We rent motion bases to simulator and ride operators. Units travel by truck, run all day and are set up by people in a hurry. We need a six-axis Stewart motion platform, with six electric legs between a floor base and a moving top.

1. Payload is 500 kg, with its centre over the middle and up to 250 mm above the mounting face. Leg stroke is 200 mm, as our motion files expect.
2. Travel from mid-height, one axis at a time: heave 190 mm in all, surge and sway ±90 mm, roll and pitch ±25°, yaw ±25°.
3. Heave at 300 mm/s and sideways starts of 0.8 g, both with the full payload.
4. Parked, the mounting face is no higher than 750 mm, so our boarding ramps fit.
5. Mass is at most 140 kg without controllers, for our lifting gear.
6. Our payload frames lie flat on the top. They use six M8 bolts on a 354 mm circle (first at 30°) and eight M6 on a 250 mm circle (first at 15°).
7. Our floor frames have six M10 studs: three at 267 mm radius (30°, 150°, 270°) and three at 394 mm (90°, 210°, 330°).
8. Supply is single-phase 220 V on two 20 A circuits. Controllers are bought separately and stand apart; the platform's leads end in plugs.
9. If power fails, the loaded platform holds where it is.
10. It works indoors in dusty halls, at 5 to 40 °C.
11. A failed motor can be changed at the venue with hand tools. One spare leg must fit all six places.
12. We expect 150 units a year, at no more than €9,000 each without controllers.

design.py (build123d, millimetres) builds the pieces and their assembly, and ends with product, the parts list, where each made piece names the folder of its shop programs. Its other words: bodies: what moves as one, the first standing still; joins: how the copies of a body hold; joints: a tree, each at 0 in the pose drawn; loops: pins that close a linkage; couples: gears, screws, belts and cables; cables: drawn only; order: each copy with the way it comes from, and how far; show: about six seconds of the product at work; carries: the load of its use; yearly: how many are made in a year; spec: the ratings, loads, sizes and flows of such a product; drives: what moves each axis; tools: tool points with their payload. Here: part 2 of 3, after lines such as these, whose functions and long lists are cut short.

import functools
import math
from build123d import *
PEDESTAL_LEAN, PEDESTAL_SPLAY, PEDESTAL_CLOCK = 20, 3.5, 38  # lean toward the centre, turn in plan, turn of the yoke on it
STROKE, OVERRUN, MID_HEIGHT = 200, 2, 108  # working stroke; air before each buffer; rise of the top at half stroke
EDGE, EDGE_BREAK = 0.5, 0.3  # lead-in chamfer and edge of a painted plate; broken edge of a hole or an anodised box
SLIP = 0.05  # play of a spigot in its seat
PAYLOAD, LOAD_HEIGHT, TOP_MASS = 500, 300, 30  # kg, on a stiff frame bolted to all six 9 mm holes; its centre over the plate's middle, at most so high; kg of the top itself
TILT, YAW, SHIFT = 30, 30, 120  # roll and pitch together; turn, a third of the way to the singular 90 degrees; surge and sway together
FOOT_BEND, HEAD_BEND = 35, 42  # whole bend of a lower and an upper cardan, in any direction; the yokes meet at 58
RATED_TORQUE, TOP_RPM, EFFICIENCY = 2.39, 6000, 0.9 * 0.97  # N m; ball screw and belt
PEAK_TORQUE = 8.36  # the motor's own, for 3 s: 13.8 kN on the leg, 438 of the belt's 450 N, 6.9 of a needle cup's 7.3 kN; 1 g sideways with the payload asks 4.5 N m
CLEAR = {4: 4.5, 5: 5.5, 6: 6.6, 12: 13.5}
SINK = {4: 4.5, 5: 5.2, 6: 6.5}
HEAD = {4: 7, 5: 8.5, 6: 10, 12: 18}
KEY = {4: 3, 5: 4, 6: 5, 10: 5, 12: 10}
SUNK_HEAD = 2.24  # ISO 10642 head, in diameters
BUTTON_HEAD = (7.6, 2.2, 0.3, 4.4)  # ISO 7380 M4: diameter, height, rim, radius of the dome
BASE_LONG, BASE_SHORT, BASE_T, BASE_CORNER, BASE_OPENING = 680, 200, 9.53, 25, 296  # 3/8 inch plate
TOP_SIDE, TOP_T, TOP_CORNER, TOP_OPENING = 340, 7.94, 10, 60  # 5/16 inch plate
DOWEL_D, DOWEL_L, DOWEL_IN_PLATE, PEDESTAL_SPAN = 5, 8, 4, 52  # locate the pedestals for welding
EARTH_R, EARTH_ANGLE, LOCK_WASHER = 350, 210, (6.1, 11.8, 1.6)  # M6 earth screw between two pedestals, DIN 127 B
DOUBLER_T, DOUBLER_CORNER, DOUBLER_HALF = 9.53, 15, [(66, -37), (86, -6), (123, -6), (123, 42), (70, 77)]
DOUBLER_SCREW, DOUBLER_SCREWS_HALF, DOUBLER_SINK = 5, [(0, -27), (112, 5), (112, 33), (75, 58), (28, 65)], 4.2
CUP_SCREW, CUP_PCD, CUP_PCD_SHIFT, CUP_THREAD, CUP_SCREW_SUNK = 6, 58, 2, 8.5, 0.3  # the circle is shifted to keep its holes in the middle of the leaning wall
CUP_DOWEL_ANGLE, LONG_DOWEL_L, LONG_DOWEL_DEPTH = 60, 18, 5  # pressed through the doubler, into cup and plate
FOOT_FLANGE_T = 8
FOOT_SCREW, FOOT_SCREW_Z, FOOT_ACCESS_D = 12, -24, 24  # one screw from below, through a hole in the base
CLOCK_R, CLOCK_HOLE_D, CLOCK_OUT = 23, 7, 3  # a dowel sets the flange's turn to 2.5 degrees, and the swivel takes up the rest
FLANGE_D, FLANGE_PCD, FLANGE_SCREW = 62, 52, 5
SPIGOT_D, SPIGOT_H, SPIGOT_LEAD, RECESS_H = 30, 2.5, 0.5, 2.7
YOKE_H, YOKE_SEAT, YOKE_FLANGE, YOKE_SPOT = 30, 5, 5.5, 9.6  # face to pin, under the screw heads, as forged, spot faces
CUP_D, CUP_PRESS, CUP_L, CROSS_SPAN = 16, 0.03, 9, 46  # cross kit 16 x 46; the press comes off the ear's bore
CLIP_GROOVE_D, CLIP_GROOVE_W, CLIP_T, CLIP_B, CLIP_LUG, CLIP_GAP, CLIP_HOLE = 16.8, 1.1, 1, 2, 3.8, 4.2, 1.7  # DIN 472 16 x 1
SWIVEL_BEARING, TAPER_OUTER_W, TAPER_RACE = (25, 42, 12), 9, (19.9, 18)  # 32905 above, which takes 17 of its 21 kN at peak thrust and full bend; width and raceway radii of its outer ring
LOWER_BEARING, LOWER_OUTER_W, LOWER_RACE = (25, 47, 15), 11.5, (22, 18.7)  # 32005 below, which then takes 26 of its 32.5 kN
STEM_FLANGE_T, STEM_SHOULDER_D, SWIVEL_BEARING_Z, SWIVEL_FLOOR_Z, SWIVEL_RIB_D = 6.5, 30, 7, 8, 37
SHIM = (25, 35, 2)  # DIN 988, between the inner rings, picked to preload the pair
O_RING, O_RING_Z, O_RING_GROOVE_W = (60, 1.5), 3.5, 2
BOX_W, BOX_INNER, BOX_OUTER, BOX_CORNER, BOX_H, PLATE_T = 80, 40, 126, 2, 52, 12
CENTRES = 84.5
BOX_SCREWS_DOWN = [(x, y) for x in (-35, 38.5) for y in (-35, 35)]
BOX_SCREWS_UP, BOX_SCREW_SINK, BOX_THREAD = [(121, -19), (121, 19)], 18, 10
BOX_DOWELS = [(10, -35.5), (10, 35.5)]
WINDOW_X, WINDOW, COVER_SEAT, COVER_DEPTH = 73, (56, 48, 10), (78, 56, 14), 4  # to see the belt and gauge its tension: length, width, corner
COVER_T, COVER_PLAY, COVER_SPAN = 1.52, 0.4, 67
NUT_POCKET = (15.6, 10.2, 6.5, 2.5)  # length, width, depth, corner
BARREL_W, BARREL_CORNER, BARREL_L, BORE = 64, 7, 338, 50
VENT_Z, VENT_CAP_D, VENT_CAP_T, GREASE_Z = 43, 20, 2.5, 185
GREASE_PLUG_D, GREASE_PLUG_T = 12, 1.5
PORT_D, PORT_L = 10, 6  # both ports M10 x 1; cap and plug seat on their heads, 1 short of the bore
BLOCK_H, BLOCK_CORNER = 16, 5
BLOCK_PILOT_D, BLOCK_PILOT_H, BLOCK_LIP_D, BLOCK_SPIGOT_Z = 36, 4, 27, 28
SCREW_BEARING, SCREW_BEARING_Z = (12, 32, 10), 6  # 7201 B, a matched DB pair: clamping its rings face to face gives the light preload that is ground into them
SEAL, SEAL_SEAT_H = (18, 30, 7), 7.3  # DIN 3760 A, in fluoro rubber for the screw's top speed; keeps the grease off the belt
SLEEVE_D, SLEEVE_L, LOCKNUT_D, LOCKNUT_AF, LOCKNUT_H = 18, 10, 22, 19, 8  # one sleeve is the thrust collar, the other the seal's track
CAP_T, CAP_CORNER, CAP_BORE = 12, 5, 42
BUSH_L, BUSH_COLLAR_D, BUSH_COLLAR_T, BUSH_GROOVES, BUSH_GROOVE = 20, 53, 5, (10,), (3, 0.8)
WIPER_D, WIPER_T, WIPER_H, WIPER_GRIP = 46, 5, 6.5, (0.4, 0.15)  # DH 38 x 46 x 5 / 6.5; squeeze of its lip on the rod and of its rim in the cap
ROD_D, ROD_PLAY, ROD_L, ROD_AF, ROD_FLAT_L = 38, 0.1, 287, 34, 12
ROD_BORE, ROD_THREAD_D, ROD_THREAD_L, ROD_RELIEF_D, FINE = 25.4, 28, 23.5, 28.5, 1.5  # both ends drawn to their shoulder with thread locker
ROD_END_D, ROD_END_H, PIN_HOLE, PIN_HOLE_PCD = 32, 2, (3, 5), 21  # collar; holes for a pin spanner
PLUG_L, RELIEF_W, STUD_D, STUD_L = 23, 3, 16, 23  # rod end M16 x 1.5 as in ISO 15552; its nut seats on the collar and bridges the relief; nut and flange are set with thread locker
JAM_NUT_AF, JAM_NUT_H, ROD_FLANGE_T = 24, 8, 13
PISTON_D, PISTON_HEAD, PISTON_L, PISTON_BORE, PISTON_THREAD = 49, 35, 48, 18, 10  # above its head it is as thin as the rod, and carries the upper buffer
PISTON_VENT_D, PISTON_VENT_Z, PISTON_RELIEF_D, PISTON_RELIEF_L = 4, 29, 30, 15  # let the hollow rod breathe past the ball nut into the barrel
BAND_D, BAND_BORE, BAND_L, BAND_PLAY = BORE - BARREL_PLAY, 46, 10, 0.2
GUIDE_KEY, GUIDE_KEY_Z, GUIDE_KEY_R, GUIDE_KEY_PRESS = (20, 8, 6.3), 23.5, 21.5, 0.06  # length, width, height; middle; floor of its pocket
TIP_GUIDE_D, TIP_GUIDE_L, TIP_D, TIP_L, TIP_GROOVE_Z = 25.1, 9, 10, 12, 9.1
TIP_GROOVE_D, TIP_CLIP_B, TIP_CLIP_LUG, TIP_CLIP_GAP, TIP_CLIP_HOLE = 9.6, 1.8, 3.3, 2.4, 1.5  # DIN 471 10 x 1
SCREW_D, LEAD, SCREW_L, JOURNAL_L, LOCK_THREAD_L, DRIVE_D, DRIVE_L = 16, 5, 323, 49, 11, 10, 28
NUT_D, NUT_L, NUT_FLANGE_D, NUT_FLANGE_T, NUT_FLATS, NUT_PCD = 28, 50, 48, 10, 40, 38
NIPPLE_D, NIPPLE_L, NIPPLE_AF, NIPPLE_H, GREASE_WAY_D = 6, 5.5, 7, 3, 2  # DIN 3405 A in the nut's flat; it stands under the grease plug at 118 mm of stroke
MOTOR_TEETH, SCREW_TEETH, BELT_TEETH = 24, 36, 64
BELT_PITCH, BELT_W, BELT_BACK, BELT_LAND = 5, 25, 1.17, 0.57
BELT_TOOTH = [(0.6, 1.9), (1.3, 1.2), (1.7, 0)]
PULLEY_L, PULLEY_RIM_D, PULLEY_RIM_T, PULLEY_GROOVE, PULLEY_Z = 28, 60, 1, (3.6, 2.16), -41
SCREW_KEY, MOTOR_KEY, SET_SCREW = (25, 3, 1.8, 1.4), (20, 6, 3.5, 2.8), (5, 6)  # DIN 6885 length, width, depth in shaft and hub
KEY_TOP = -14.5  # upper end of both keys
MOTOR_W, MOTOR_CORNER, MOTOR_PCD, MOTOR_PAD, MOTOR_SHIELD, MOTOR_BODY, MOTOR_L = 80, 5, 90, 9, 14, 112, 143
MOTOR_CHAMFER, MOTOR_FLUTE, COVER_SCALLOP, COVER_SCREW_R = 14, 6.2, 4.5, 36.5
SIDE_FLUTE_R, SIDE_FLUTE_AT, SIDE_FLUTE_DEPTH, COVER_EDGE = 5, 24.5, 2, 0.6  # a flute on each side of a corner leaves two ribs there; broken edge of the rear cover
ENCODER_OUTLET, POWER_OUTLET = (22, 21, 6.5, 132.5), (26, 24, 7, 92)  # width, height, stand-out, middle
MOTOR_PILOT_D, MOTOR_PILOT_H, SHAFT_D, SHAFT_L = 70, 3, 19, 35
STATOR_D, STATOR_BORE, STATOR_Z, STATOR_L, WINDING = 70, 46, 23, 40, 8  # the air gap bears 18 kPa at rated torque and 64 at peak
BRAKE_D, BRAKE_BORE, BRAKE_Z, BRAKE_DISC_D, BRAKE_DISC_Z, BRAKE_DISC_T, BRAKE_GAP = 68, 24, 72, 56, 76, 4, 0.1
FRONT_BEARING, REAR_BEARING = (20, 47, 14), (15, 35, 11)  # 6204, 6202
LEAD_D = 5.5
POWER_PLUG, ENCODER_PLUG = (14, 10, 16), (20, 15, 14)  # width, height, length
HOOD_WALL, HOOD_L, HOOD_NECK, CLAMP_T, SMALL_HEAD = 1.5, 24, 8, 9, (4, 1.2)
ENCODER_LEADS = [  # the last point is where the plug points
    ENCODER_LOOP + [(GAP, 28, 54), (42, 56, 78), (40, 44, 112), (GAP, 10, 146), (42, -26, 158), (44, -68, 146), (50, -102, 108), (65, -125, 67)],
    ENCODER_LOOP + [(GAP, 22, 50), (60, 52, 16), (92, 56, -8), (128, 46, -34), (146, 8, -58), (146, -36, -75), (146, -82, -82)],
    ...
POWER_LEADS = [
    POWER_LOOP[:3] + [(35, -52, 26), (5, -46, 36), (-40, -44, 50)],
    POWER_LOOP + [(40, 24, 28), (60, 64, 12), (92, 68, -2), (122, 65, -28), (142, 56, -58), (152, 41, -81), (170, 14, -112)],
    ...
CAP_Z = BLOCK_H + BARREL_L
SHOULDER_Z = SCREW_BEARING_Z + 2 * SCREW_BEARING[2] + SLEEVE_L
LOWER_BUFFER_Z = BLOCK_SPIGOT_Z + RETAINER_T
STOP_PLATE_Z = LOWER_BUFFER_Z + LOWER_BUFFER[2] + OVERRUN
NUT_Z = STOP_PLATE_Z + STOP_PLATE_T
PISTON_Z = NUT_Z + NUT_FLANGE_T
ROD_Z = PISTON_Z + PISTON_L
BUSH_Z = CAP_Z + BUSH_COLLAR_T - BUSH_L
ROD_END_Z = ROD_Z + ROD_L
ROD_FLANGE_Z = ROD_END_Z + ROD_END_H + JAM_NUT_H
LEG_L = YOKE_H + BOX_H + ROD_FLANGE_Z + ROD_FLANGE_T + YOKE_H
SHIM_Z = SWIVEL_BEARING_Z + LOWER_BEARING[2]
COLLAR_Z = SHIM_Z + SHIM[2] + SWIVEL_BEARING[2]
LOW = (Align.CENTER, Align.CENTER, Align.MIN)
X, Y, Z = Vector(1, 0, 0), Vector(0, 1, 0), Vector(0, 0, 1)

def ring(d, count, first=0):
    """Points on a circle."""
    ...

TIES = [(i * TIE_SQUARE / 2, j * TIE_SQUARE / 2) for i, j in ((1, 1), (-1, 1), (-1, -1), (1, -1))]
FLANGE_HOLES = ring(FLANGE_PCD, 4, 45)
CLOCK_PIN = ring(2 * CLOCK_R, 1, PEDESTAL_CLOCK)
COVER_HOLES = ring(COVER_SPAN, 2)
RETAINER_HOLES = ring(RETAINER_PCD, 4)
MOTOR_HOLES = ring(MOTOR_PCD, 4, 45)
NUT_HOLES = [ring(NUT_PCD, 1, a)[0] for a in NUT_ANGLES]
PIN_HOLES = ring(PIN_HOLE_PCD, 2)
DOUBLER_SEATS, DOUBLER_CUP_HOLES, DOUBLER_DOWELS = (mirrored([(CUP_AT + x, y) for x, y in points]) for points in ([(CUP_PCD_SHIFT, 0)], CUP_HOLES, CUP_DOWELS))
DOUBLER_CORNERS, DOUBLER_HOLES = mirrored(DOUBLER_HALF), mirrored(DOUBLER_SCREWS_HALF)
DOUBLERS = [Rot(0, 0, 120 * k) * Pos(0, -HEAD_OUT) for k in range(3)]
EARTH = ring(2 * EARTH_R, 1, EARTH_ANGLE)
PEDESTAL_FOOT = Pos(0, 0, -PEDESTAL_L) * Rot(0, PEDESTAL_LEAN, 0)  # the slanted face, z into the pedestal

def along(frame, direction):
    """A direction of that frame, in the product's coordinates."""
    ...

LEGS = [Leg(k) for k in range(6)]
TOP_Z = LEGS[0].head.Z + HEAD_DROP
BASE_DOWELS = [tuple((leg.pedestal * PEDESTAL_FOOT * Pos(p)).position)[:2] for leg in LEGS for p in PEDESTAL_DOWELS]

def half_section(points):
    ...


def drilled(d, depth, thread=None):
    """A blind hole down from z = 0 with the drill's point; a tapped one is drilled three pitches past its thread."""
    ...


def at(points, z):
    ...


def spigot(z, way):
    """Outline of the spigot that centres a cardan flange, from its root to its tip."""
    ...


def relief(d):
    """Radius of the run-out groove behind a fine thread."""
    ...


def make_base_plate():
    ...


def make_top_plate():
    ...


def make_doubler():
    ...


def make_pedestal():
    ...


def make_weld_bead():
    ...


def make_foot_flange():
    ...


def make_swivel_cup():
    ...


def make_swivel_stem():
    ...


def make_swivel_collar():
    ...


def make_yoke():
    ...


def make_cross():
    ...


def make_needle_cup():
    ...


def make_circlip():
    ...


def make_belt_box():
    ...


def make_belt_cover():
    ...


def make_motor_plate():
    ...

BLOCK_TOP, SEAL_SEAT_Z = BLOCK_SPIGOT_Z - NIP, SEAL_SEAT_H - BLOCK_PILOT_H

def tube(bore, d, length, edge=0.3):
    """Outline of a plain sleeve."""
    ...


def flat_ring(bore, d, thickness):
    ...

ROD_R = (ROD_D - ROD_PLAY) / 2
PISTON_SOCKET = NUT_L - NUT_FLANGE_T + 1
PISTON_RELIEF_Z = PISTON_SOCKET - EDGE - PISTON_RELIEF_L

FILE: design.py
PISTON = [(NUT_D / 2, 0, EDGE), ((BAND_BORE - SLIP) / 2, 0, EDGE), ((BAND_BORE - SLIP) / 2, BAND_L), (PISTON_D / 2, BAND_L), (PISTON_D / 2, PISTON_HEAD, EDGE), (ROD_R, PISTON_HEAD), (ROD_R, PISTON_L, EDGE),
          (relief(ROD_THREAD_D), PISTON_L), (relief(ROD_THREAD_D), PISTON_L + RELIEF_W), (ROD_THREAD_D / 2, PISTON_L + RELIEF_W), (ROD_THREAD_D / 2, PISTON_L + PLUG_L, 1.2), (PISTON_BORE / 2, PISTON_L + PLUG_L),
          (PISTON_BORE / 2, PISTON_SOCKET), (NUT_D / 2, PISTON_SOCKET), (NUT_D / 2, PISTON_SOCKET - EDGE), (PISTON_RELIEF_D / 2, PISTON_SOCKET - EDGE), (PISTON_RELIEF_D / 2, PISTON_RELIEF_Z), (NUT_D / 2, PISTON_RELIEF_Z)]


def make_piston():
    with BuildPart() as piston:
        revolve(half_section(PISTON), Axis.Z)
        with Locations(*NUT_HOLES):
            add(drilled(5, PISTON_THREAD, thread=True), rotation=(180, 0, 0), mode=Mode.SUBTRACT)
        for side in (-1, 1):
            with BuildSketch(Plane((side * GUIDE_KEY_R, 0, GUIDE_KEY_Z), Z, X * side)):
                SlotOverall(*GUIDE_KEY[:2])
            extrude(amount=GUIDE_KEY[2], mode=Mode.SUBTRACT)
        with Locations(Pos(0, 0, PISTON_VENT_Z) * Rot(90, 0, 0)):
            Hole(PISTON_VENT_D / 2)
    return piston.part


GUIDE_KEY_SIZE = (GUIDE_KEY[0] - 0.1, GUIDE_KEY[1] + GUIDE_KEY_PRESS)


def make_guide_key():
    with BuildPart() as key:
        with BuildSketch():
            SlotOverall(*GUIDE_KEY_SIZE)
        extrude(amount=GUIDE_KEY[2])
        chamfer(key.faces().sort_by(Axis.Z)[-1].edges(), EDGE)
    return key.part


ROD_SOCKET = [(ROD_BORE / 2, ROD_THREAD_L + RELIEF_W), (ROD_RELIEF_D / 2, ROD_THREAD_L + RELIEF_W), (ROD_RELIEF_D / 2, ROD_THREAD_L), (ROD_THREAD_D / 2, ROD_THREAD_L), (ROD_THREAD_D / 2, 0, 0.3), (ROD_R, 0, EDGE)]
ROD = ROD_SOCKET + [(r, ROD_L - z, *edge) for r, z, *edge in ROD_SOCKET[::-1]]


def make_rod():
    with BuildPart() as rod:
        revolve(half_section(ROD), Axis.Z)
        with Locations(*[(0, side * (ROD_AF + ROD_D) / 2, ROD_L - ROD_FLAT_L) for side in (-1, 1)]):  # spanner flats
            Box(ROD_D, ROD_D, ROD_FLAT_L, align=LOW, mode=Mode.SUBTRACT)
    return rod.part


ROD_END = [(0, -PLUG_L), (ROD_THREAD_D / 2, -PLUG_L, 1.2), (ROD_THREAD_D / 2, -RELIEF_W), (relief(ROD_THREAD_D), -RELIEF_W), (relief(ROD_THREAD_D), 0), (ROD_END_D / 2, 0, 0.3), (ROD_END_D / 2, ROD_END_H, 0.3),
           (relief(STUD_D), ROD_END_H), (relief(STUD_D), ROD_END_H + RELIEF_W), (STUD_D / 2, ROD_END_H + RELIEF_W), (STUD_D / 2, ROD_END_H + STUD_L, 1.2), (0, ROD_END_H + STUD_L)]


def make_rod_end():
    with BuildPart() as end:
        revolve(half_section(ROD_END), Axis.Z)
        with Locations(*at(PIN_HOLES, ROD_END_H)):
            add(drilled(*PIN_HOLE), mode=Mode.SUBTRACT)
    return end.part


ROD_FLANGE = [(STUD_D / 2, 0), (FLANGE_D / 2, 0, EDGE), (FLANGE_D / 2, ROD_FLANGE_T, EDGE), *spigot(ROD_FLANGE_T, 1), (STUD_D / 2, ROD_FLANGE_T + SPIGOT_H)]


def make_rod_flange():
    with BuildPart() as flange:
        revolve(half_section(ROD_FLANGE), Axis.Z)
        with Locations(*FLANGE_HOLES):
            Hole(FLANGE_SCREW / 2)
    return flange.part


TIP_GUIDE = [(TIP_D / 2 + SLIP, 0, 0.3), (TIP_GUIDE_D / 2, 0, 1), (TIP_GUIDE_D / 2, TIP_GUIDE_L, 1), (TIP_D / 2 + SLIP, TIP_GUIDE_L, 0.3)]


def make_tip_guide():
    with BuildPart() as guide:
        revolve(half_section(TIP_GUIDE), Axis.Z)
    return guide.part


# ---------------------------------------------------------------- bought: ball screw, bearings, belt drive
BELT_Z = PULLEY_Z + PULLEY_L / 2
NIPPLE_SEAT = Pos(0, NUT_FLATS / 2, NUT_FLANGE_T / 2) * Rot(-90, 0, 0)


def keyseat(d, key, z):
    """The pocket of a DIN 6885 key in a shaft's +x side, from the height z down."""
    return Solid.extrude(Plane((d / 2 - key[2], 0, z - key[0] / 2), Z, X) * SlotOverall(key[0], key[1]).face(), X * key[1])


def make_ball_screw():
    j, r, tip, groove = SCREW_BEARING[0] / 2, SCREW_D / 2, TIP_D / 2, SCREW_L + TIP_GROOVE_Z
    outline = [(0, -JOURNAL_L - DRIVE_L), (DRIVE_D / 2, -JOURNAL_L - DRIVE_L, EDGE), (DRIVE_D / 2, -JOURNAL_L), (j, -JOURNAL_L, 0.3), (j, 0), (r, 0, 0.1), (r, SCREW_L, 0.8),
               (tip, SCREW_L), (tip, groove), (TIP_GROOVE_D / 2, groove), (TIP_GROOVE_D / 2, groove + CLIP_GROOVE_W), (tip, groove + CLIP_GROOVE_W), (tip, SCREW_L + TIP_L, EDGE), (0, SCREW_L + TIP_L)]
    seat = keyseat(DRIVE_D, SCREW_KEY, KEY_TOP - SHOULDER_Z)
    with BuildPart() as screw:  # without its ball track
        revolve(half_section(outline), Axis.Z)
        add(seat, mode=Mode.SUBTRACT)
    return screw.part


def make_tip_circlip():
    inner, across = TIP_GROOVE_D / 2, TIP_CLIP_GAP / 2 + TIP_CLIP_HOLE
    outer = inner + TIP_CLIP_LUG
    with BuildPart() as clip:
        with BuildSketch():
            with Locations((0, 0.2 * TIP_CLIP_B)):
                Circle(inner + 0.8 * TIP_CLIP_B)
            Rectangle(2 * (across + TIP_CLIP_HOLE), outer, align=(Align.CENTER, Align.MAX))
            Circle(outer, mode=Mode.INTERSECT)
            Circle(inner, mode=Mode.SUBTRACT)
            Rectangle(TIP_CLIP_GAP, 2 * outer, align=(Align.CENTER, Align.MAX), mode=Mode.SUBTRACT)
            with Locations(*[(side * across, -math.sqrt((outer - TIP_CLIP_HOLE) ** 2 - across**2)) for side in (-1, 1)]):
                Circle(TIP_CLIP_HOLE / 2, mode=Mode.SUBTRACT)
        extrude(amount=CLIP_T)
    return clip.part


def make_ball_nut():
    r, wiper = SCREW_D / 2 + 0.05, SCREW_D / 2 + 3
    with BuildPart() as nut:
        revolve(half_section([(wiper, 0), (NUT_FLANGE_D / 2, 0, 0.3), (NUT_FLANGE_D / 2, NUT_FLANGE_T), (NUT_D / 2 - 0.01, NUT_FLANGE_T), (NUT_D / 2 - 0.01, NUT_L, 0.8), (wiper, NUT_L), (wiper, NUT_L - 1),
                              (r, NUT_L - 1), (r, 1), (wiper, 1)]), Axis.Z)
        Box(2 * NUT_FLANGE_D, NUT_FLATS, 3 * NUT_L, mode=Mode.INTERSECT)
        with Locations(*NUT_HOLES):
            Hole(CLEAR[5] / 2)
        with Locations(NIPPLE_SEAT):
            CounterBoreHole(GREASE_WAY_D / 2, NIPPLE_D / 2, NIPPLE_L + 2, depth=NUT_FLATS / 2)
    return nut.part


def make_grease_nipple():
    way = GREASE_WAY_D / 2
    with BuildPart() as nipple:  # funnel type; without its ball
        with BuildSketch():
            RegularPolygon(NIPPLE_AF / 2, 6, major_radius=False)
        extrude(amount=NIPPLE_H)
        revolve(half_section([(0, -NIPPLE_L), (NIPPLE_D / 2, -NIPPLE_L, EDGE), (NIPPLE_D / 2, 0), (0, 0)]), Axis.Z)
        with Locations((0, 0, NIPPLE_H)):
            CounterSinkHole(way, NIPPLE_D / 2, counter_sink_angle=120)
    return nipple.part


def bearing_rings(bore, d, width):
    """Outlines of a ball bearing's inner ring, and of its outer ring with balls and cage."""
    inner, outer = bore / 2 + 0.16 * (d - bore), d / 2 - 0.15 * (d - bore)
    return ([(bore / 2, 0, 0.3), (inner, 0), (inner, width), (bore / 2, width, 0.3)],
            [(outer, 0), (d / 2, 0, 0.3), (d / 2, width, 0.3), (outer, width), (outer, width - 1), (inner + 0.03, width - 1), (inner + 0.03, 1), (outer, 1)])


def bearing_ring(size, which):
    with BuildPart() as race:
        revolve(half_section(bearing_rings(*size)[which]), Axis.Z)
    return race.part


def make_screw_bearing_inner():
    return bearing_ring(SCREW_BEARING, 0)


def make_screw_bearing_outer():
    return bearing_ring(SCREW_BEARING, 1)


def taper_inner(size, outer_w, raceway):
    bore, _, width = size
    (wide, narrow), low, high = raceway, width - outer_w, width - 1.5
    rib, nose, small = STEM_SHOULDER_D / 2 + 1.5, bore / 2 + 3, wide + (narrow - wide) * (high - low) / outer_w
    with BuildPart() as race:  # its wide face on z = 0; ring, rollers and cage as one solid
        revolve(half_section([(bore / 2, 0, 0.6), (rib, 0), (rib, 1.5), (wide - 0.6, 1.5), (wide - 0.03, low), (small - 0.03, high), (nose, high), (nose, width), (bore / 2, width, 0.3)]), Axis.Z)
    return race.part


def taper_outer(size, outer_w, raceway):
    _, d, width = size
    low = width - outer_w
    with BuildPart() as race:
        revolve(half_section([(raceway[0], low), (d / 2, low, 0.3), (d / 2, width, 0.3), (raceway[1], width)]), Axis.Z)
    return race.part


def make_swivel_bearing_inner():
    return taper_inner(SWIVEL_BEARING, TAPER_OUTER_W, TAPER_RACE)


def make_swivel_bearing_outer():
    return taper_outer(SWIVEL_BEARING, TAPER_OUTER_W, TAPER_RACE)


def make_lower_swivel_bearing_inner():
    return taper_inner(LOWER_BEARING, LOWER_OUTER_W, LOWER_RACE)


def make_lower_swivel_bearing_outer():
    return taper_outer(LOWER_BEARING, LOWER_OUTER_W, LOWER_RACE)


def make_locknut():
    with BuildPart() as nut:  # without the grub screw that locks it
        revolve(half_section(tube(SCREW_BEARING[0], LOCKNUT_D, LOCKNUT_H)), Axis.Z)
        Box(LOCKNUT_AF, LOCKNUT_AF, 3 * LOCKNUT_H, mode=Mode.INTERSECT)
    return nut.part


MOTOR_PITCH_R, SCREW_PITCH_R = (teeth * BELT_PITCH / (2 * math.pi) for teeth in (MOTOR_TEETH, SCREW_TEETH))
BELT_LEAN = math.asin((SCREW_PITCH_R - MOTOR_PITCH_R) / CENTRES)  # of the two spans
BELT_WRAP, BELT_SPAN = SCREW_PITCH_R * (math.pi / 2 + BELT_LEAN), CENTRES * math.cos(BELT_LEAN)
BELT_HALF = BELT_WRAP + BELT_SPAN + MOTOR_PITCH_R * (math.pi / 2 - BELT_LEAN)


def pulley(teeth, pitch_r, bore, key, rims):
    tip = pitch_r - BELT_LAND
    with BuildPart() as wheel:
        with BuildSketch():
            Circle(tip)
            with PolarLocations(tip, teeth, 180 / teeth):
                SlotOverall(2 * PULLEY_GROOVE[1], PULLEY_GROOVE[0], mode=Mode.SUBTRACT)
        extrude(amount=PULLEY_L)
        if rims:
            with Locations((0, 0, 0), (0, 0, PULLEY_L - PULLEY_RIM_T)):
                Cylinder(PULLEY_RIM_D / 2, PULLEY_RIM_T, align=LOW)
        Hole(bore / 2)
        Box(bore / 2 + key[3], key[1], 3 * PULLEY_L, align=(Align.MIN, Align.CENTER, Align.CENTER), mode=Mode.SUBTRACT)
        with Locations(Pos(0, 0, PULLEY_L / 2) * Rot(-90, 0, 0)):  # for the set screw, square to the key
            Cylinder(SET_SCREW[0] / 2, pitch_r, align=LOW, mode=Mode.SUBTRACT)
    return wheel.part


def make_screw_pulley():
    return pulley(SCREW_TEETH, SCREW_PITCH_R, DRIVE_D, SCREW_KEY, rims=True)


def make_motor_pulley():
    return pulley(MOTOR_TEETH, MOTOR_PITCH_R, SHAFT_D, MOTOR_KEY, rims=False)  # it leaves the belt with its motor


def belt_point(s, h):
    """The point s along the pitch line, anticlockwise from behind the screw's pulley, and h outside it."""
    if s > BELT_HALF:
        x, y = belt_point(2 * BELT_HALF - s, h)
        return x, -y
    if s > BELT_WRAP + BELT_SPAN:
        turn = (BELT_HALF - s) / MOTOR_PITCH_R
        return CENTRES + (MOTOR_PITCH_R + h) * math.cos(turn), -(MOTOR_PITCH_R + h) * math.sin(turn)
    turn, run = min(s, BELT_WRAP) / SCREW_PITCH_R, max(s - BELT_WRAP, 0)
    return run * math.sin(turn) - (SCREW_PITCH_R + h) * math.cos(turn), -run * math.cos(turn) - (SCREW_PITCH_R + h) * math.sin(turn)


def make_belt():
    tooth, pitch = [(-u, depth) for u, depth in BELT_TOOTH[::-1]] + BELT_TOOTH, 2 * BELT_HALF / BELT_TEETH
    a, b, c, d, e, f = (belt_point(s, BELT_BACK) for s in (0, BELT_WRAP, BELT_WRAP + BELT_SPAN, BELT_HALF, 2 * BELT_HALF - BELT_WRAP - BELT_SPAN, 2 * BELT_HALF - BELT_WRAP))
    with BuildPart() as belt:
        with BuildSketch():
            with BuildLine():
                ThreePointArc(f, a, b)
                Line(b, c)
                ThreePointArc(c, d, e)
                Line(e, f)
            make_face()
            Polygon(*[belt_point((k + 0.5) * pitch + u, 0.05 - BELT_LAND - depth) for k in range(BELT_TEETH) for u, depth in tooth], align=None, mode=Mode.SUBTRACT)
        extrude(amount=BELT_W / 2, both=True)
    return belt.part


def parallel_key(length, width):
    with BuildPart() as key:
        with BuildSketch():
            SlotOverall(length, width)
        extrude(amount=width)
    return key.part


def make_screw_key():
    return parallel_key(*SCREW_KEY[:2])


def make_motor_key():
    return parallel_key(*MOTOR_KEY[:2])


# ---------------------------------------------------------------- bought: servo motor, shaft down, its face on z = 0
def motor_section(scallop=0):
    with BuildSketch() as section:
        Rectangle(MOTOR_W, MOTOR_W)
        chamfer(section.vertices(), MOTOR_CHAMFER)
        with PolarLocations(MOTOR_W / 2 + SIDE_FLUTE_R - SIDE_FLUTE_DEPTH, 4), Locations((0, -SIDE_FLUTE_AT), (0, SIDE_FLUTE_AT)):
            Circle(SIDE_FLUTE_R, mode=Mode.SUBTRACT)
        with Locations(*MOTOR_HOLES):
            Circle(MOTOR_FLUTE, mode=Mode.SUBTRACT)
        if scallop:
            with PolarLocations(COVER_SCREW_R, 4, 45):
                Circle(scallop, mode=Mode.SUBTRACT)
    return section.sketch


def outlet(width, height, out, z):
    """The block through which a lead leaves the motor's outer face."""
    return Solid.extrude(Plane((MOTOR_W / 2 - 1, 0, z), Y, X) * RectangleRounded(width, height, 3).face(), X * (out + 1))


REAR_BEARING_Z = MOTOR_BODY - REAR_BEARING[2] - 3
ENCODER_Z = MOTOR_BODY + 12


def make_motor_shield():
    with BuildPart() as shield:
        with BuildSketch():
            RectangleRounded(MOTOR_W, MOTOR_W, MOTOR_CORNER)
            with Locations(*MOTOR_HOLES):
                Circle(CLEAR[6] / 2, mode=Mode.SUBTRACT)
        extrude(amount=MOTOR_PAD)
        extrude(motor_section(), amount=MOTOR_SHIELD)
        with Locations((0, 0, -MOTOR_PILOT_H)):
            Cylinder(MOTOR_PILOT_D / 2, MOTOR_PILOT_H, align=LOW)
        Hole(FRONT_BEARING[0] / 2 + 1)
        Cylinder(FRONT_BEARING[1] / 2, MOTOR_SHIELD, align=LOW, mode=Mode.SUBTRACT)
    return shield.part


def make_motor_housing():
    block = outlet(*POWER_OUTLET)
    with BuildPart() as housing:
        extrude(Pos(0, 0, MOTOR_SHIELD) * motor_section(), amount=MOTOR_BODY - MOTOR_SHIELD)
        add(block)
        revolve(half_section([(0, MOTOR_SHIELD), (STATOR_D / 2, MOTOR_SHIELD), (STATOR_D / 2, REAR_BEARING_Z), (REAR_BEARING[1] / 2, REAR_BEARING_Z), (REAR_BEARING[1] / 2, REAR_BEARING_Z + REAR_BEARING[2]),
                              (REAR_BEARING[0] / 2 + 1, REAR_BEARING_Z + REAR_BEARING[2]), (REAR_BEARING[0] / 2 + 1, MOTOR_BODY), (0, MOTOR_BODY)]), Axis.Z, mode=Mode.SUBTRACT)
    return housing.part


def make_motor_cover():
    block = outlet(*ENCODER_OUTLET)
    with BuildPart() as cover:
        extrude(Pos(0, 0, MOTOR_BODY) * motor_section(COVER_SCALLOP), amount=MOTOR_L - MOTOR_BODY)
        chamfer(cover.faces().sort_by(Axis.Z)[-1].edges(), COVER_EDGE)
        add(block)
        with Locations((0, 0, MOTOR_BODY)):
            Cylinder(COVER_SCREW_R - COVER_SCALLOP - 2, MOTOR_L - MOTOR_BODY - 2.5, align=LOW, mode=Mode.SUBTRACT)
    return cover.part


def screw_heads(seats, sizes):
    with BuildPart() as heads:  # only the heads, as one piece
        for seat, (d, h) in zip(seats, sizes):
            with BuildSketch(Plane(seat)):
                Circle(d / 2)
            extrude(amount=h)
            with BuildSketch(Plane(seat).offset(h)):
                RegularPolygon(d / 4, 6)
            extrude(amount=-h / 2, mode=Mode.SUBTRACT)
    return heads.part


def make_motor_screws():
    seats = [Pos(x, y, MOTOR_BODY) for x, y in ring(2 * COVER_SCREW_R, 4, 45)]
    seats += [Plane((MOTOR_W / 2 + out, i * (w / 2 - 3.5), z + j * (h / 2 - 3.5)), Y, X).location for w, h, out, z in (ENCODER_OUTLET, POWER_OUTLET) for i in (-1, 1) for j in (-1, 1)]
    return screw_heads(seats, [(6, 3.5)] * 4 + [SMALL_HEAD] * 8)


def make_motor_stator():
    top, r0, r1 = STATOR_Z + STATOR_L, STATOR_BORE / 2, STATOR_D / 2
    with BuildPart() as stator:  # laminations, with the winding heads at both ends
        revolve(half_section([(r0, STATOR_Z), (r0 + 2, STATOR_Z), (r0 + 2, STATOR_Z - WINDING, 3), (r1 - 2, STATOR_Z - WINDING, 3), (r1 - 2, STATOR_Z), (r1, STATOR_Z),
                              (r1, top), (r1 - 2, top), (r1 - 2, top + WINDING, 3), (r0 + 2, top + WINDING, 3), (r0 + 2, top), (r0, top)]), Axis.Z)
    return stator.part


def make_motor_rotor():
    front, rear, magnets, top = FRONT_BEARING[0] / 2 - 0.02, REAR_BEARING[0] / 2 - 0.02, STATOR_BORE / 2 - 0.5, STATOR_Z + STATOR_L
    seat = keyseat(SHAFT_D, MOTOR_KEY, KEY_TOP)
    with BuildPart() as rotor:  # shaft, magnets and encoder disc
        revolve(half_section([(0, -SHAFT_L), (SHAFT_D / 2, -SHAFT_L, EDGE), (SHAFT_D / 2, -MOTOR_PILOT_H), (front, -MOTOR_PILOT_H), (front, FRONT_BEARING[2] + 0.03), (front + 2, FRONT_BEARING[2] + 0.03), (front + 2, STATOR_Z),
                              (magnets, STATOR_Z), (magnets, top), (rear + 2, top), (rear + 2, REAR_BEARING_Z - 0.03), (rear, REAR_BEARING_Z - 0.03), (rear, ENCODER_Z - 3), (15, ENCODER_Z - 3), (15, ENCODER_Z - 2), (0, ENCODER_Z - 2)]), Axis.Z)
        add(seat, mode=Mode.SUBTRACT)
    return rotor.part


def make_motor_brake():
    low, high, room = BRAKE_DISC_Z - BRAKE_GAP, BRAKE_DISC_Z + BRAKE_DISC_T + BRAKE_GAP, BRAKE_DISC_D / 2 + 1
    with BuildPart() as brake:  # released; magnet, springs, armature and end plate as one solid on the case's rear wall
        revolve(half_section([(BRAKE_BORE / 2, BRAKE_Z), (BRAKE_D / 2, BRAKE_Z, EDGE), (BRAKE_D / 2, REAR_BEARING_Z), (BRAKE_BORE / 2, REAR_BEARING_Z), (BRAKE_BORE / 2, high), (room, high), (room, low), (BRAKE_BORE / 2, low)]), Axis.Z)
    return brake.part

def make_motor_brake_disc():
    with BuildPart() as disc:  # without the splined hub that turns it
        with Locations((0, 0, BRAKE_DISC_Z)):
            Cylinder(BRAKE_DISC_D / 2, BRAKE_DISC_T, align=LOW)
            Hole(REAR_BEARING[0] / 2 + 2)
    return disc.part


def make_motor_bearings():
    with BuildPart() as bearings:  # both as plain rings that stand with the case
        for (bore, d, width), z in ((FRONT_BEARING, 0), (REAR_BEARING, REAR_BEARING_Z)):
            revolve(Pos(0, 0, z) * half_section(tube(bore, d, width)), Axis.Z)
    return bearings.part


def make_motor_encoder():
    with BuildPart() as board:  # the encoder's board on three posts
        with Locations((0, 0, ENCODER_Z)):
            Cylinder(24, 1.6, align=LOW)
            Box(10, 10, 3, align=LOW)
            with Locations((17, 0, 0)):
                Box(6, 14, 7, align=LOW)
        with Locations(*at(ring(40, 3, 60), MOTOR_BODY)):
            Cylinder(2.5, ENCODER_Z - MOTOR_BODY, align=LOW)
    return board.part


def plug(width, height, length, columns, rows):
    across, down = (width - 1) / columns, (height - 1) / rows
    with BuildPart() as body:  # a block with a latch, and a sleeve for each pole; its back on z = 0
        Box(width, height, length / 2, align=LOW)
        with Locations((0, height / 2 + 1, length / 2)):
            Box(4, 2.4, length * 0.6)
        with BuildSketch(Plane.XY.offset(length / 2)):
            with GridLocations(across, down, columns, rows):
                Rectangle(across - 0.8, down - 0.8)
                Circle(1.1, mode=Mode.SUBTRACT)
        extrude(amount=length / 2)
    return body.part


def hood(width, height):
    with BuildPart() as shell:  # with the clamp that grips the lead
        with BuildSketch():
            RectangleRounded(width + 2 * HOOD_WALL, height + 2 * HOOD_WALL, HOOD_WALL)
        extrude(amount=-HOOD_L)
        with BuildSketch(Plane.XY.offset(-HOOD_L)):
            RectangleRounded(width + 2 * HOOD_WALL, CLAMP_T, HOOD_WALL / 2)
        extrude(amount=-HOOD_NECK)
        Hole(LEAD_D / 2)
    return shell.part


def clamp_screws(width):
    return screw_heads([Plane((side * (width / 2 - HOOD_WALL), CLAMP_T / 2, -HOOD_L - HOOD_NECK / 2), X, Y).location for side in (-1, 1)], [SMALL_HEAD] * 2)


def make_power_plug():
    return plug(*POWER_PLUG, 3, 2)


def make_encoder_plug():
    return plug(*ENCODER_PLUG, 3, 3)


def make_power_hood():
    return hood(*POWER_PLUG[:2])


def make_encoder_hood():
    return hood(*ENCODER_PLUG[:2])


def make_power_clamp_screws():
    return clamp_screws(POWER_PLUG[0])


def make_encoder_clamp_screws():
    return clamp_screws(ENCODER_PLUG[0])


# ---------------------------------------------------------------- bought: seals, plugs and fasteners
def make_wiper():
    lip, rim = ROD_R - WIPER_GRIP[0], WIPER_D / 2 + WIPER_GRIP[1]
    with BuildPart() as seal:  # at its free size; the lip stands in the cap's throat
        revolve(half_section([(ROD_R + 1, 0), (rim, 0), (rim, WIPER_T, 0.3), (CAP_BORE / 2 - 0.3, WIPER_T), (lip + 1, WIPER_H), (lip, WIPER_H), (lip, WIPER_H - 0.8), (ROD_R + 1, WIPER_T - 1.5)]), Axis.Z)
    return seal.part


def make_shaft_seal():
    r, rim, width = SEAL[0] / 2, SEAL[1] / 2, SEAL[2]
    with BuildPart() as seal:  # its back on z = 0, its lip and garter spring toward the bearings
        revolve(half_section([(r + 1.5, 0), (rim, 0, EDGE), (rim, width, EDGE), (rim - 1.6, width), (rim - 1.6, 2), (r + 2, 2), (r + 1.8, 3), (r + 2.5, 5.5), (r + 2.5, 6.6), (r + 1.6, 6.6), (r - 0.2, 5), (r + 1.4, 2)]), Axis.Z)
    return seal.part


def make_o_ring():
    with BuildPart() as seal:
        Torus(sum(O_RING) / 2, O_RING[1] / 2)
    return seal.part


def make_grease_plug():
    hexagon = socket(KEY[PORT_D], GREASE_PLUG_T, PORT_L - 1)
    with BuildPart() as cap:  # its collar bears on z = 0
        revolve(half_section([(0, -PORT_L), (PORT_D / 2, -PORT_L, EDGE), (PORT_D / 2, 0), (GREASE_PLUG_D / 2, 0), (GREASE_PLUG_D / 2, GREASE_PLUG_T, 0.3), (0, GREASE_PLUG_T)]), Axis.Z)
        add(hexagon, mode=Mode.SUBTRACT)
    return cap.part


def make_vent_cap():
    hexagon = socket(KEY[PORT_D], VENT_CAP_T, PORT_L - 1)
    with BuildPart() as cap:  # its head bears on z = 0
        revolve(half_section([(1.5, -PORT_L), (PORT_D / 2, -PORT_L, EDGE), (PORT_D / 2, 0), (VENT_CAP_D / 2, 0), (VENT_CAP_D / 2, VENT_CAP_T, 0.8), (1.5, VENT_CAP_T)]), Axis.Z)
        add(hexagon, mode=Mode.SUBTRACT)
    return cap.part


def socket(key, z, depth):
    return Solid.extrude(Pos(0, 0, z) * RegularPolygon(key / 2, 6, major_radius=False).face(), -Z * depth)


def screw(d, length, head=None):
    """head: "cap" (ISO 4762), "sunk" (ISO 10642) or none (ISO 4026)."""
    tip = [(0, -length), (d / 2, -length, 0.1 * d)]
    if head == "cap":
        outline, hexagon = [*tip, (d / 2, 0), (HEAD[d] / 2, 0), (HEAD[d] / 2, d, 0.1 * d), (0, d)], socket(KEY[d], d, 0.55 * d)
    elif head == "sunk":
        outline, hexagon = [*tip, (d / 2, -(SUNK_HEAD - 1) * d / 2), (SUNK_HEAD * d / 2, 0), (0, 0)], socket({4: 2.5, 5: 3, 6: 4}[d], 0, 0.44 * d)
    else:
        outline, hexagon = [*tip, (d / 2, 0), (0, 0)], socket(d / 2, 0, 0.4 * d)
    with BuildPart() as bolt:
        revolve(half_section(outline), Axis.Z)
        add(hexagon, mode=Mode.SUBTRACT)
    return bolt.part


def make_button_screw():
    d, height, rim, dome = BUTTON_HEAD
    hexagon = socket(2.5, height, 0.6 * height)
    with BuildPart() as bolt:  # M4 x 8
        revolve(half_section([(0, -8), (4 / 2, -8, 0.4), (4 / 2, 0), (d / 2, 0), (d / 2, height), (0, height)]), Axis.Z)
        with BuildSketch(Plane.XZ):
            with BuildLine():
                crown = RadiusArc((d / 2, rim), (d / 5, height), -dome)
                Polyline(crown @ 1, (d / 2, height), crown @ 0)
            make_face()
        revolve(axis=Axis.Z, mode=Mode.SUBTRACT)
        add(hexagon, mode=Mode.SUBTRACT)
    return bolt.part


def nut(d, flats, height):
    with BuildPart() as body:
        with BuildSketch():
            RegularPolygon(flats / 2, 6, major_radius=False)
        extrude(amount=height)
        corner = flats / math.sqrt(3) + 0.01
        revolve(half_section([(d / 2, 0), (corner, 0, corner - flats / 2), (corner, height, corner - flats / 2), (d / 2, height)]), Axis.Z, mode=Mode.INTERSECT)
    return body.part


def make_lock_washer():
    bore, d, t = LOCK_WASHER
    with BuildPart() as washer:  # pressed flat
        revolve(half_section(tube(bore, d, t, edge=0.1)), Axis.Z)
        Box(d, t / 2, 3 * t, align=(Align.MIN, Align.CENTER, Align.CENTER), mode=Mode.SUBTRACT)
    return washer.part


def make_dowel(length=DOWEL_L):
    with BuildPart() as pin:
        Cylinder(DOWEL_D / 2, length, align=LOW)
        chamfer(pin.edges().filter_by(GeomType.CIRCLE), EDGE)
    return pin.part


# ---------------------------------------------------------------- the copies: where each stands, what it moves with, how it is held and put in
COPIES, BODIES, JOINS, ORDER = {}, {"base": []}, [], []
JOINTS, LOOPS, COUPLES, DRIVES, CABLES = [], [], [], [], []
FLIP, KEY_TURN = Rot(180, 0, 0), Rot(0, 0, 90)


def place(piece, body, frame, points=None, z=0, turn=Location()):
    """Copies of a piece at that height of a frame: one on its axis, or one at each point. Gives their names."""
    names = []
    for x, y in points or [(0, 0)]:
        COPIES.setdefault(piece, []).append(frame * Pos(x, y, z) * turn)
        names.append(f"{piece}-{len(COPIES[piece])}")
    BODIES.setdefault(body, []).extend(names)
    return names


def join(copies, other, how):
    JOINS.extend([copy, other[0], how] for copy in copies)


def put(copies, way=None, travel=None):
    return {"put": copies, "from": tuple(way), "travel": travel} if way else {"put": copies}


def group(name, steps):
    ORDER.append({"group": name, "steps": steps})
    return ["@" + name]


def hinge(name, on, moves, point, axis, **more):
    JOINTS.append({"name": name, "type": "hinge", "on": on, "moves": moves, "at": tuple(point), "axis": tuple(axis), **more})


def swing(bend, pin, start, end):
    """Range of a cardan pin that is drawn turned from start to end."""
    drawn = math.degrees(math.asin(start.cross(end).dot(pin)))
    return [round(-bend - drawn, 1), round(bend - drawn, 1)]


def threaded_in(copies, yoke, sense):
    """A bare cross tips into one ear of a yoke and then swings into the other; sense -1 moves the yoke instead."""
    pivot, tip, way, draw = (12.5, 0, YOKE_H - 25), 22, 31, 20
    back = Rot(0, -tip * (sense < 0), 0)
    moves = [(back * Rot(0, way, 0) * Pos(-draw, 0, 0)).position, (back * Pos(0, 0, 45)).position]
    return {"put": copies, "turn": {"at": tuple((yoke * Pos(pivot)).position), "axis": tuple(along(yoke, Y)), "angle": sense * tip}, "path": [tuple(along(yoke, m) * sense) for m in moves]}


def cardan(name, lower, upper, bend):
    """A cardan joint between two (body, yoke frame, steps that build the yoke's mate, screw), as a group.

    Each yoke is screwed to its mate while a straight driver still reaches the screws; then the cross joins the two halves.
    """
    centre, pins = (lower[1] * Pos(0, 0, YOKE_H)).position, [along(side[1], X) for side in (lower, upper)]
    cross, halves, closing = place("Cross", name, Plane(centre, pins[0], pins[0].cross(pins[1])).location), [], []
    for half, (body, frame, mate, bolt) in zip("ab", (lower, upper)):
        yoke, up = place("Yoke", body, frame), along(frame, Z)
        halves.append(group(f"{name} {half}", [*mate, put(yoke, up, 10), put(place(bolt, body, frame, FLANGE_HOLES, YOKE_SEAT), up, 55)]))
        for side in (-1, 1):
            seat = frame * Pos(side * CROSS_SPAN / 2, 0, YOKE_H) * Rot(0, -side * 90, 0)
            cup, clip = place("Needle cup", body, seat), place("Circlip", body, seat, z=-CLIP_T, turn=Rot(0, 0, side * 90))
            join(cup, yoke, "press")
            join(clip, yoke, "snap")
            closing += [put(cup, along(seat, -Z), 20), put(clip, along(seat, -Z), 10)]
    below, above, normal = along(lower[1], Z), along(upper[1], -Z), pins[0].cross(pins[1])
    normal *= math.copysign(1, normal.dot(below))
    # a cardan has no stop: the workspace limits its whole bend, and its yokes still clear each other with both pins at the ends of their ranges
    hinge(name + " a", lower[0], name, centre, pins[0], range=swing(bend, pins[0], below, normal))
    hinge(name + " b", name, upper[0], centre, pins[1], range=swing(bend, pins[1], normal, above))
    return group(name, [put(halves[1]), threaded_in(cross, upper[1], 1), threaded_in(halves[0], lower[1], -1), *closing])


def bearing(piece, fixed, turning, frame, z, turn=Location()):
    """Inner and outer ring of one bearing."""
    return place(piece + " inner", turning, frame, z=z, turn=turn) + place(piece + " outer", fixed, frame, z=z, turn=turn)


def flying_lead(name, body, frame, outlet, points):
    """A lead from its outlet on the motor to its plug; gives the step that fits the plug."""
    _, height, out, z = outlet
    points = [Vector(CENTRES + (MOTOR_W + out) / 2, 0, z - height / 2), *map(Vector, points)]
    legs = [(b - a).normalized() for a, b in zip(points, points[1:])]
    ways = [Vector(0.3, 0, -1), *(a + b for a, b in zip(legs, legs[1:-1])), legs[-1], legs[-1]]
    points[-1] = points[-2] + legs[-1] * (HOOD_NECK + HOOD_L)
    CABLES.append({"d": LEAD_D, "finish": "black rubber", "through": [[body, tuple((frame * Pos(p)).position), tuple(along(frame, way.normalized()))] for p, way in zip(points, ways)]})
    seat = frame * Plane(points[-1], legs[-1].cross(X if abs(legs[-1].Y) > 0.5 else Y), legs[-1]).location
    return put([place(f"{name} {part}", body, seat)[0] for part in ("plug", "hood", "clamp screws")], along(seat, Z), 20)


def cylinder(leg):
    """One servo cylinder with its lower cardan, as a group."""
    n, f, up, out, side = leg.number, leg.cylinder, leg.way, along(leg.cylinder, X), along(leg.cylinder, Y)
    body, spindle, rotor, ram = f"cylinder {n}", f"screw {n}", f"rotor {n}", f"rod {n}"

    # bearing unit
    block = place("Bearing block", body, f)
    bearings = [bearing("Screw bearing", body, spindle, f, SCREW_BEARING_Z + k * SCREW_BEARING[2]) for k in range(2)]  # back to back
    seal, retainer = place("Shaft seal", body, f, z=SEAL_SEAT_Z - SEAL[2]), place("Bearing retainer", body, f, z=BLOCK_SPIGOT_Z)
    retainer_screws, lower_buffer = place("Sunk screw M4x12", body, f, RETAINER_HOLES, LOWER_BUFFER_Z), place("Lower buffer", body, f, z=LOWER_BUFFER_Z)
    join(seal, block, "press")
    join(lower_buffer, retainer, "press")
    unit = group(f"bearing unit {n}", [put(block), put(seal, -up, 15), put(bearings[0], up, 30), put(bearings[1], up, 20), put(retainer, up, 10), put(retainer_screws, up, 25), put(lower_buffer, up, 10)])

    # ball screw, piston and rod
    ball_screw, ball_nut = place("Ball screw", spindle, f, z=SHOULDER_Z, turn=KEY_TURN), place("Ball nut", ram, f, z=NUT_Z)
    nipple, stop_plate = place("Grease nipple", ram, f, z=NUT_Z, turn=NIPPLE_SEAT), place("Stop plate", ram, f, z=STOP_PLATE_Z)
    band, piston = place("Wear band", ram, f, z=PISTON_Z + BAND_PLAY / 2), place("Piston", ram, f, z=PISTON_Z)
    nut_screws = place("Screw M5x20", ram, f, NUT_HOLES, STOP_PLATE_Z + SINK[5], FLIP)
    keys = [place("Guide key", ram, f * Plane((way * GUIDE_KEY_R, 0, PISTON_Z + GUIDE_KEY_Z), Z, X * way).location) for way in (-1, 1)]
    guide = place("Tip guide", spindle, f, z=SHOULDER_Z + SCREW_L)
    guide_clip = place("Tip circlip", spindle, f, z=SHOULDER_Z + SCREW_L + TIP_GROOVE_Z + CLIP_GROOVE_W - CLIP_T)
    rod, upper_buffer, rod_end = place("Rod", ram, f, z=ROD_Z), place("Upper buffer", ram, f, z=PISTON_Z + PISTON_HEAD), place("Rod end", ram, f, z=ROD_END_Z)
    collar, sleeve = (place("Spacer sleeve", spindle, f, z=top - SLEEVE_L) for top in (SHOULDER_Z, SCREW_BEARING_Z))
    locknut = place("Locknut", spindle, f, z=SCREW_BEARING_Z - SLEEVE_L - LOCKNUT_H)
    join(guide_clip, ball_screw, "snap")
    join(keys[0] + keys[1], piston, "press")
    join(upper_buffer, rod, "press")
    steps = [put(ball_screw + ball_nut), put(nipple, side, 15), put(band, up, SCREW_L), put(piston, up, SCREW_L), put(stop_plate, -up, 110), put(nut_screws, -up, 30), put(guide, up, 20), put(guide_clip, up, 10),
             put(rod, up, ROD_L), put(upper_buffer, up, ROD_L + PISTON_L), put(collar, -up, 80), put(unit, -up, 100), put(sleeve, -up, 50), put(locknut, -up, 40), put(keys[0], -out, 15), put(keys[1], out, 15)]

    # barrel and front cap
    barrel, plate = place("Barrel", body, f, z=BLOCK_H), place("Motor plate", body, f, z=-PLATE_T)
    barrel_screws, bush = place("Screw M6x35", body, f, TIES, SINK[6] - PLATE_T, FLIP), place("Rod bush", body, f, z=BUSH_Z)
    wiper, cap = place("Wiper", body, f, z=CAP_Z + BUSH_COLLAR_T), place("Front cap", body, f, z=CAP_Z)
    cap_screws = place("Screw M6x20", body, f, TIES, CAP_Z + CAP_T - SINK[6])
    vent, grease = (place(piece, body, f * Pos(0, BARREL_W / 2, z) * Rot(-90, 0, 0)) for piece, z in (("Vent cap", VENT_Z), ("Grease plug", GREASE_Z)))
    jam_nut = place("Jam nut", ram, f, z=ROD_FLANGE_Z - JAM_NUT_H)
    join(wiper, cap, "press")
    head = group(f"cap {n}", [put(cap), put(wiper, -up, 15)])
    steps += [put(barrel, up, ROD_END_Z), put(plate, -up, 50), put(barrel_screws, -up, 45), put(bush, up, 90), put(head, up, 60), put(cap_screws, up, 30),
              put(vent, side, 15), put(grease, side, 15), put(rod_end, up, PLUG_L + 10), put(jam_nut, up, 25)]

    # motor and belt drive
    m = f * Pos(CENTRES, 0, 0)
    case = [place("Motor " + part, body, m)[0] for part in ("shield", "housing", "cover", "stator", "brake", "bearings", "encoder", "screws")]
    shaft = place("Motor rotor", rotor, m, turn=KEY_TURN) + place("Motor brake disc", rotor, m)
    motor_screws = place("Screw M6x20", body, m, MOTOR_HOLES, MOTOR_PAD)
    motor_nuts = place("Nut M6", body, m, MOTOR_HOLES, NUT_POCKET[2] - PLATE_T, FLIP)
    wheels, fitting = [], []
    for name, turning, d, key, x in (("Screw", spindle, DRIVE_D, SCREW_KEY, 0), ("Motor", rotor, SHAFT_D, MOTOR_KEY, CENTRES)):
        turn = f * Pos(x, 0, 0) * KEY_TURN
        feather, wheel = place(name + " key", turning, turn * Plane((d / 2 - key[2], 0, KEY_TOP - key[0] / 2), Z, X).location), place(name + " pulley", turning, turn, z=PULLEY_Z)
        grub = place("Set screw", turning, turn * Plane((0, d / 2 + SET_SCREW[1], BELT_Z), Z, Y).location)
        fitting.append([put(feather, side, 15), put(wheel, -up, 35), put(grub, -out, 30)])
        wheels += wheel
    motor = group(f"motor {n}", [put(case + shaft), *fitting[1]])
    belt = place("Belt", body, f, z=BELT_Z)
    box, dowels = place("Belt box", body, f, z=-BOX_H), place("Dowel", body, f, BOX_DOWELS, -PLATE_T - DOWEL_L / 2)
    down = place("Screw M4x16", body, f, BOX_SCREWS_DOWN, -SINK[4])
    upward = place("Screw M4x30", body, f, BOX_SCREWS_UP, BOX_SCREW_SINK - BOX_H, FLIP)
    join(dowels, plate, "press")

    # the box gets its cover and the lower cardan on the bench
    cover_seat = f * Pos(WINDOW_X, 0, COVER_DEPTH - COVER_T - BOX_H)
    cover, cover_screws = place("Belt cover", body, cover_seat), place("Button screw", body, cover_seat, COVER_HOLES, turn=FLIP)
    foot = cardan(f"lower cross {n}", ("base", leg.foot_yoke, [put(place("Foot flange", "base", leg.foot_yoke * Rot(0, 0, -PEDESTAL_CLOCK)))], "Screw M5x12"),
                  (body, leg.box_yoke, [put(box), put(cover, -up, 10), put(cover_screws, -up, 15)], "Screw M5x14"), FOOT_BEND)
    steps += [*fitting[0], {"put": belt, "in_place": "wound"},  # the endless belt is hooked over the screw's pulley, and pulled tight by sliding the motor out
              put(motor, up, 50), put(motor_nuts, -up, 15), put(motor_screws, up, MOTOR_L + 20), put(dowels, -up, 10), put(foot, -up, 40), put(down, up, 25), put(upward, -up, 55)]

    # one leg alone has its whole stroke inside the workspace when the other five stand at half of theirs
    JOINTS.append({"name": f"leg {n}", "type": "slide", "on": body, "moves": ram, "at": tuple(f.position), "axis": tuple(up), "range": [0, STROKE],
                   "after": {f"leg {other.number}": STROKE / 2 for other in LEGS if other is not leg}})
    hinge(spindle, body, spindle, f.position, up)
    hinge(rotor, body, rotor, m.position, up)
    COUPLES.append({"follows": spindle, "drive": f"leg {n}", "ratio": -360 / LEAD, "between": ball_screw + ball_nut, "unit": True})
    COUPLES.append({"follows": rotor, "drive": spindle, "between": wheels[::-1], "belt": belt[0]})
    DRIVES.append({"joint": f"leg {n}", "by": [case[3], shaft[0]], "rated": round(thrust(RATED_TORQUE), -1), "peak": round(thrust(PEAK_TORQUE), -1), "speed": round(TOP_RPM / 60 * TRAVEL), "brake": True})
    return group(body, steps)


TRAVEL = LEAD * MOTOR_TEETH / SCREW_TEETH  # of the rod, for one turn of the motor


def thrust(torque):
    return torque * 2 * math.pi * EFFICIENCY / (TRAVEL / 1000)


def swivel(leg):
    """The steps that build the swivel of one upper joint in its cup."""
    n, up, turning = leg.number, along(leg.cup, Z), f"swivel {leg.number}"
    stem, o_ring = place("Swivel stem", turning, leg.stem), place("O-ring", turning, leg.stem, z=O_RING_Z)
    cup, shim = place("Swivel cup", "top", leg.cup), place("Shim", turning, leg.stem, z=SHIM_Z)
    lower, upper = bearing("Lower swivel bearing", "top", turning, leg.stem, SWIVEL_BEARING_Z), bearing("Swivel bearing", "top", turning, leg.stem, COLLAR_Z, FLIP)  # back to back, packed with grease
    collar = place("Swivel collar", turning, leg.stem, z=COLLAR_Z)
    if n == 1:  # all six swivels are alike: the first carries the top in the tree, and the others close their loops by a pin at each bearing
        hinge(turning, turning, "top", leg.head, up)
    else:
        LOOPS.extend({"between": [turning, "top"], "at": tuple((leg.cup * Pos(0, 0, z)).position), "axis": tuple(up)} for z in (SWIVEL_BEARING_Z, COLLAR_Z))
    return [put(stem), put(o_ring, up, 40), put(lower, up, 40), put(cup, up, 45), put(shim, up, 30), put(upper, up, 30), put(collar, up, 25)]


def platform():
    base, top = place("Base plate", "base", Location()), place("Top plate", "top", Location(), z=TOP_Z)
    base_dowels = place("Dowel", "base", Location(), BASE_DOWELS, BASE_T - DOWEL_IN_PLATE)
    pedestals = [place("Pedestal", "base", leg.pedestal)[0] for leg in LEGS]
    beads = [place("Weld bead", "base", leg.pedestal * PEDESTAL_FOOT)[0] for leg in LEGS]
    join(base_dowels, base, "press")
    join(pedestals + beads, base, "weld")  # MAG fillet all round; the bead is filler wire, laid molten in its place
    washer, earth = place("Lock washer", "base", Location(), EARTH, BASE_T), place("Screw M6x10", "base", Location(), EARTH, BASE_T + LOCK_WASHER[2])
    base_steps = [put(base), put(base_dowels, Z, 10), put(pedestals, Z, 15), {"put": beads, "in_place": "poured"}, put(washer, Z, 10), put(earth, Z, 20)]

    # two cups, each with its swivel and upper cardan, are screwed to a doubler from above, and the doubler to the plate from below; nothing on the top is welded
    steps, last = [put(top)], []
    for k, doubler_frame in enumerate(DOUBLERS):
        frame = Pos(0, 0, TOP_Z - DOUBLER_T) * doubler_frame
        doubler, pins = place("Doubler", "top", frame), place("Long dowel", "top", frame, DOUBLER_DOWELS, (DOUBLER_T - LONG_DOWEL_L) / 2)
        join(pins, doubler, "press")
        pair = [put(doubler), put(pins, Z, 20)]
        for leg in LEGS[2 * k:2 * k + 2]:
            n, flange = leg.number, place("Rod flange", f"rod {leg.number}", leg.rod_yoke, z=-ROD_FLANGE_T)
            head = cardan(f"upper cross {n}", (f"rod {n}", leg.rod_yoke, [put(flange)], "Screw M5x12"), (f"swivel {n}", leg.stem_yoke, swivel(leg), "Screw M5x12"), HEAD_BEND)
            pair.append(put(head, -Z, 10))
        pair.append(put(place("Sunk screw M6x16", "top", frame, DOUBLER_CUP_HOLES, DOUBLER_T - CUP_SCREW_SUNK), Z, 25))
        steps += [put(group(f"head pair {k + 1}", pair), -Z, 15), put(place("Screw M5x10", "top", frame, DOUBLER_HOLES, DOUBLER_SINK, FLIP), -Z, 20)]

    # the top lies on a stand; each cylinder is held under its rod flange, which is spun on by its swivel, and then hangs there
    for leg, pedestal in zip(LEGS, pedestals):
        up = along(leg.pedestal, Z)
        steps.append(put(cylinder(leg), -leg.way, 20))
        pin = place("Dowel", "base", leg.pedestal, CLOCK_PIN, CLOCK_OUT - FOOT_FLANGE_T - DOWEL_L)
        join(pin, [pedestal], "press")
        base_steps.append(put(pin, up, 10))
        last.append(put(place(f"Screw M{FOOT_SCREW}x25", "base", leg.pedestal, z=FOOT_SCREW_Z, turn=FLIP), -up, 55))
    for name, outlet, leads in (("Power", POWER_OUTLET, POWER_LEADS), ("Encoder", ENCODER_OUTLET, ENCODER_LEADS)):
        last += [flying_lead(name, f"cylinder {leg.number}", leg.cylinder, outlet, points) for leg, points in zip(LEGS, leads)]
    ORDER.extend([*steps, put(group("base", base_steps), -Z, 40), *last])


platform()


def copies(piece, shape):
    return [spot * shape for spot in COPIES[piece]]


def leg_forces(moved):
    """The thrust of each leg that holds the top and its payload at rest: six equations of force and moment."""
    ways = [((moved * Pos(leg.head)).position - leg.foot).normalized() for leg in LEGS]
    centre, lift = (moved * Pos(0, 0, TOP_Z + TOP_T + LOAD_HEIGHT * PAYLOAD / (PAYLOAD + TOP_MASS))).position, Z * 9.81 * (PAYLOAD + TOP_MASS)
    rows = list(zip(*[(*way, *leg.foot.cross(way)) for leg, way in zip(LEGS, ways)], (*lift, *centre.cross(lift))))
    for k in range(6):
        rows[k:] = sorted(rows[k:], key=lambda row: -abs(row[k]))
        pivot = [v / rows[k][k] for v in rows[k]]
        rows = [pivot if i == k else [v - row[k] * p for v, p in zip(row, pivot)] for i, row in enumerate(rows)]
    return [row[6] for row in rows]


def pose(x=0, y=0, z=0, roll=0, pitch=0, yaw=0):
    """The six leg strokes that put the top plate there, from mid-height. Like the controller, it refuses a pose outside the workspace."""
    centre = Pos(0, 0, LEGS[0].head.Z)
    moved = Pos(x, y, z + MID_HEIGHT) * centre * Rot(roll, pitch, yaw) * centre.inverse()
    spans = {leg: (moved * Pos(leg.head)).position - leg.foot for leg in LEGS}
    limits = {"tilt": ([math.hypot(roll, pitch)], TILT), "yaw": ([yaw], YAW), "shift": ([math.hypot(x, y)], SHIFT),
              "stroke": ([span.length - LEG_L - STROKE / 2 for span in spans.values()], STROKE / 2),
              "lower bend": ([span.get_angle(along(leg.pedestal, Z)) for leg, span in spans.items()], FOOT_BEND),
              "upper bend": ([span.get_angle(along(moved * leg.cup, Z)) for leg, span in spans.items()], HEAD_BEND),
              "leg force": (leg_forces(moved), thrust(RATED_TORQUE))}
    passed = [name for name, (values, limit) in limits.items() if round(max(map(abs, values)), 1) > limit]
    if passed:
        raise ValueError("outside the workspace: " + ", ".join(passed))
    return {f"leg {leg.number}": round(span.length - LEG_L, 1) for leg, span in spans.items()}


if __name__ == "__main__":
    assembly = Compound(children=[
        *copies("Base plate", make_base_plate()),  # Base plate
        *copies("Top plate", make_top_plate()),  # Top plate
        *copies("Doubler", make_doubler()),  # Doubler
        *copies("Pedestal", make_pedestal()),  # Pedestal
        *copies("Weld bead", make_weld_bead()),  # Weld bead
        *copies("Foot flange", make_foot_flange()),  # Foot flange
        *copies("Swivel cup", make_swivel_cup()),  # Swivel cup
        *copies("Swivel stem", make_swivel_stem()),  # Swivel stem
        *copies("Swivel collar", make_swivel_collar()),  # Swivel collar
        *copies("Swivel bearing inner", make_swivel_bearing_inner()),  # Swivel bearing inner
        *copies("Swivel bearing outer", make_swivel_bearing_outer()),  # Swivel bearing outer
        *copies("Lower swivel bearing inner", make_lower_swivel_bearing_inner()),  # Lower swivel bearing inner
        *copies("Lower swivel bearing outer", make_lower_swivel_bearing_outer()),  # Lower swivel bearing outer
        *copies("Shim", flat_ring(*SHIM)),  # Shim
        *copies("O-ring", make_o_ring()),  # O-ring
        *copies("Yoke", make_yoke()),  # Yoke
        *copies("Cross", make_cross()),  # Cross
        *copies("Needle cup", make_needle_cup()),  # Needle cup
        *copies("Circlip", make_circlip()),  # Circlip
        *copies("Belt box", make_belt_box()),  # Belt box
        *copies("Belt cover", make_belt_cover()),  # Belt cover
        *copies("Motor plate", make_motor_plate()),  # Motor plate
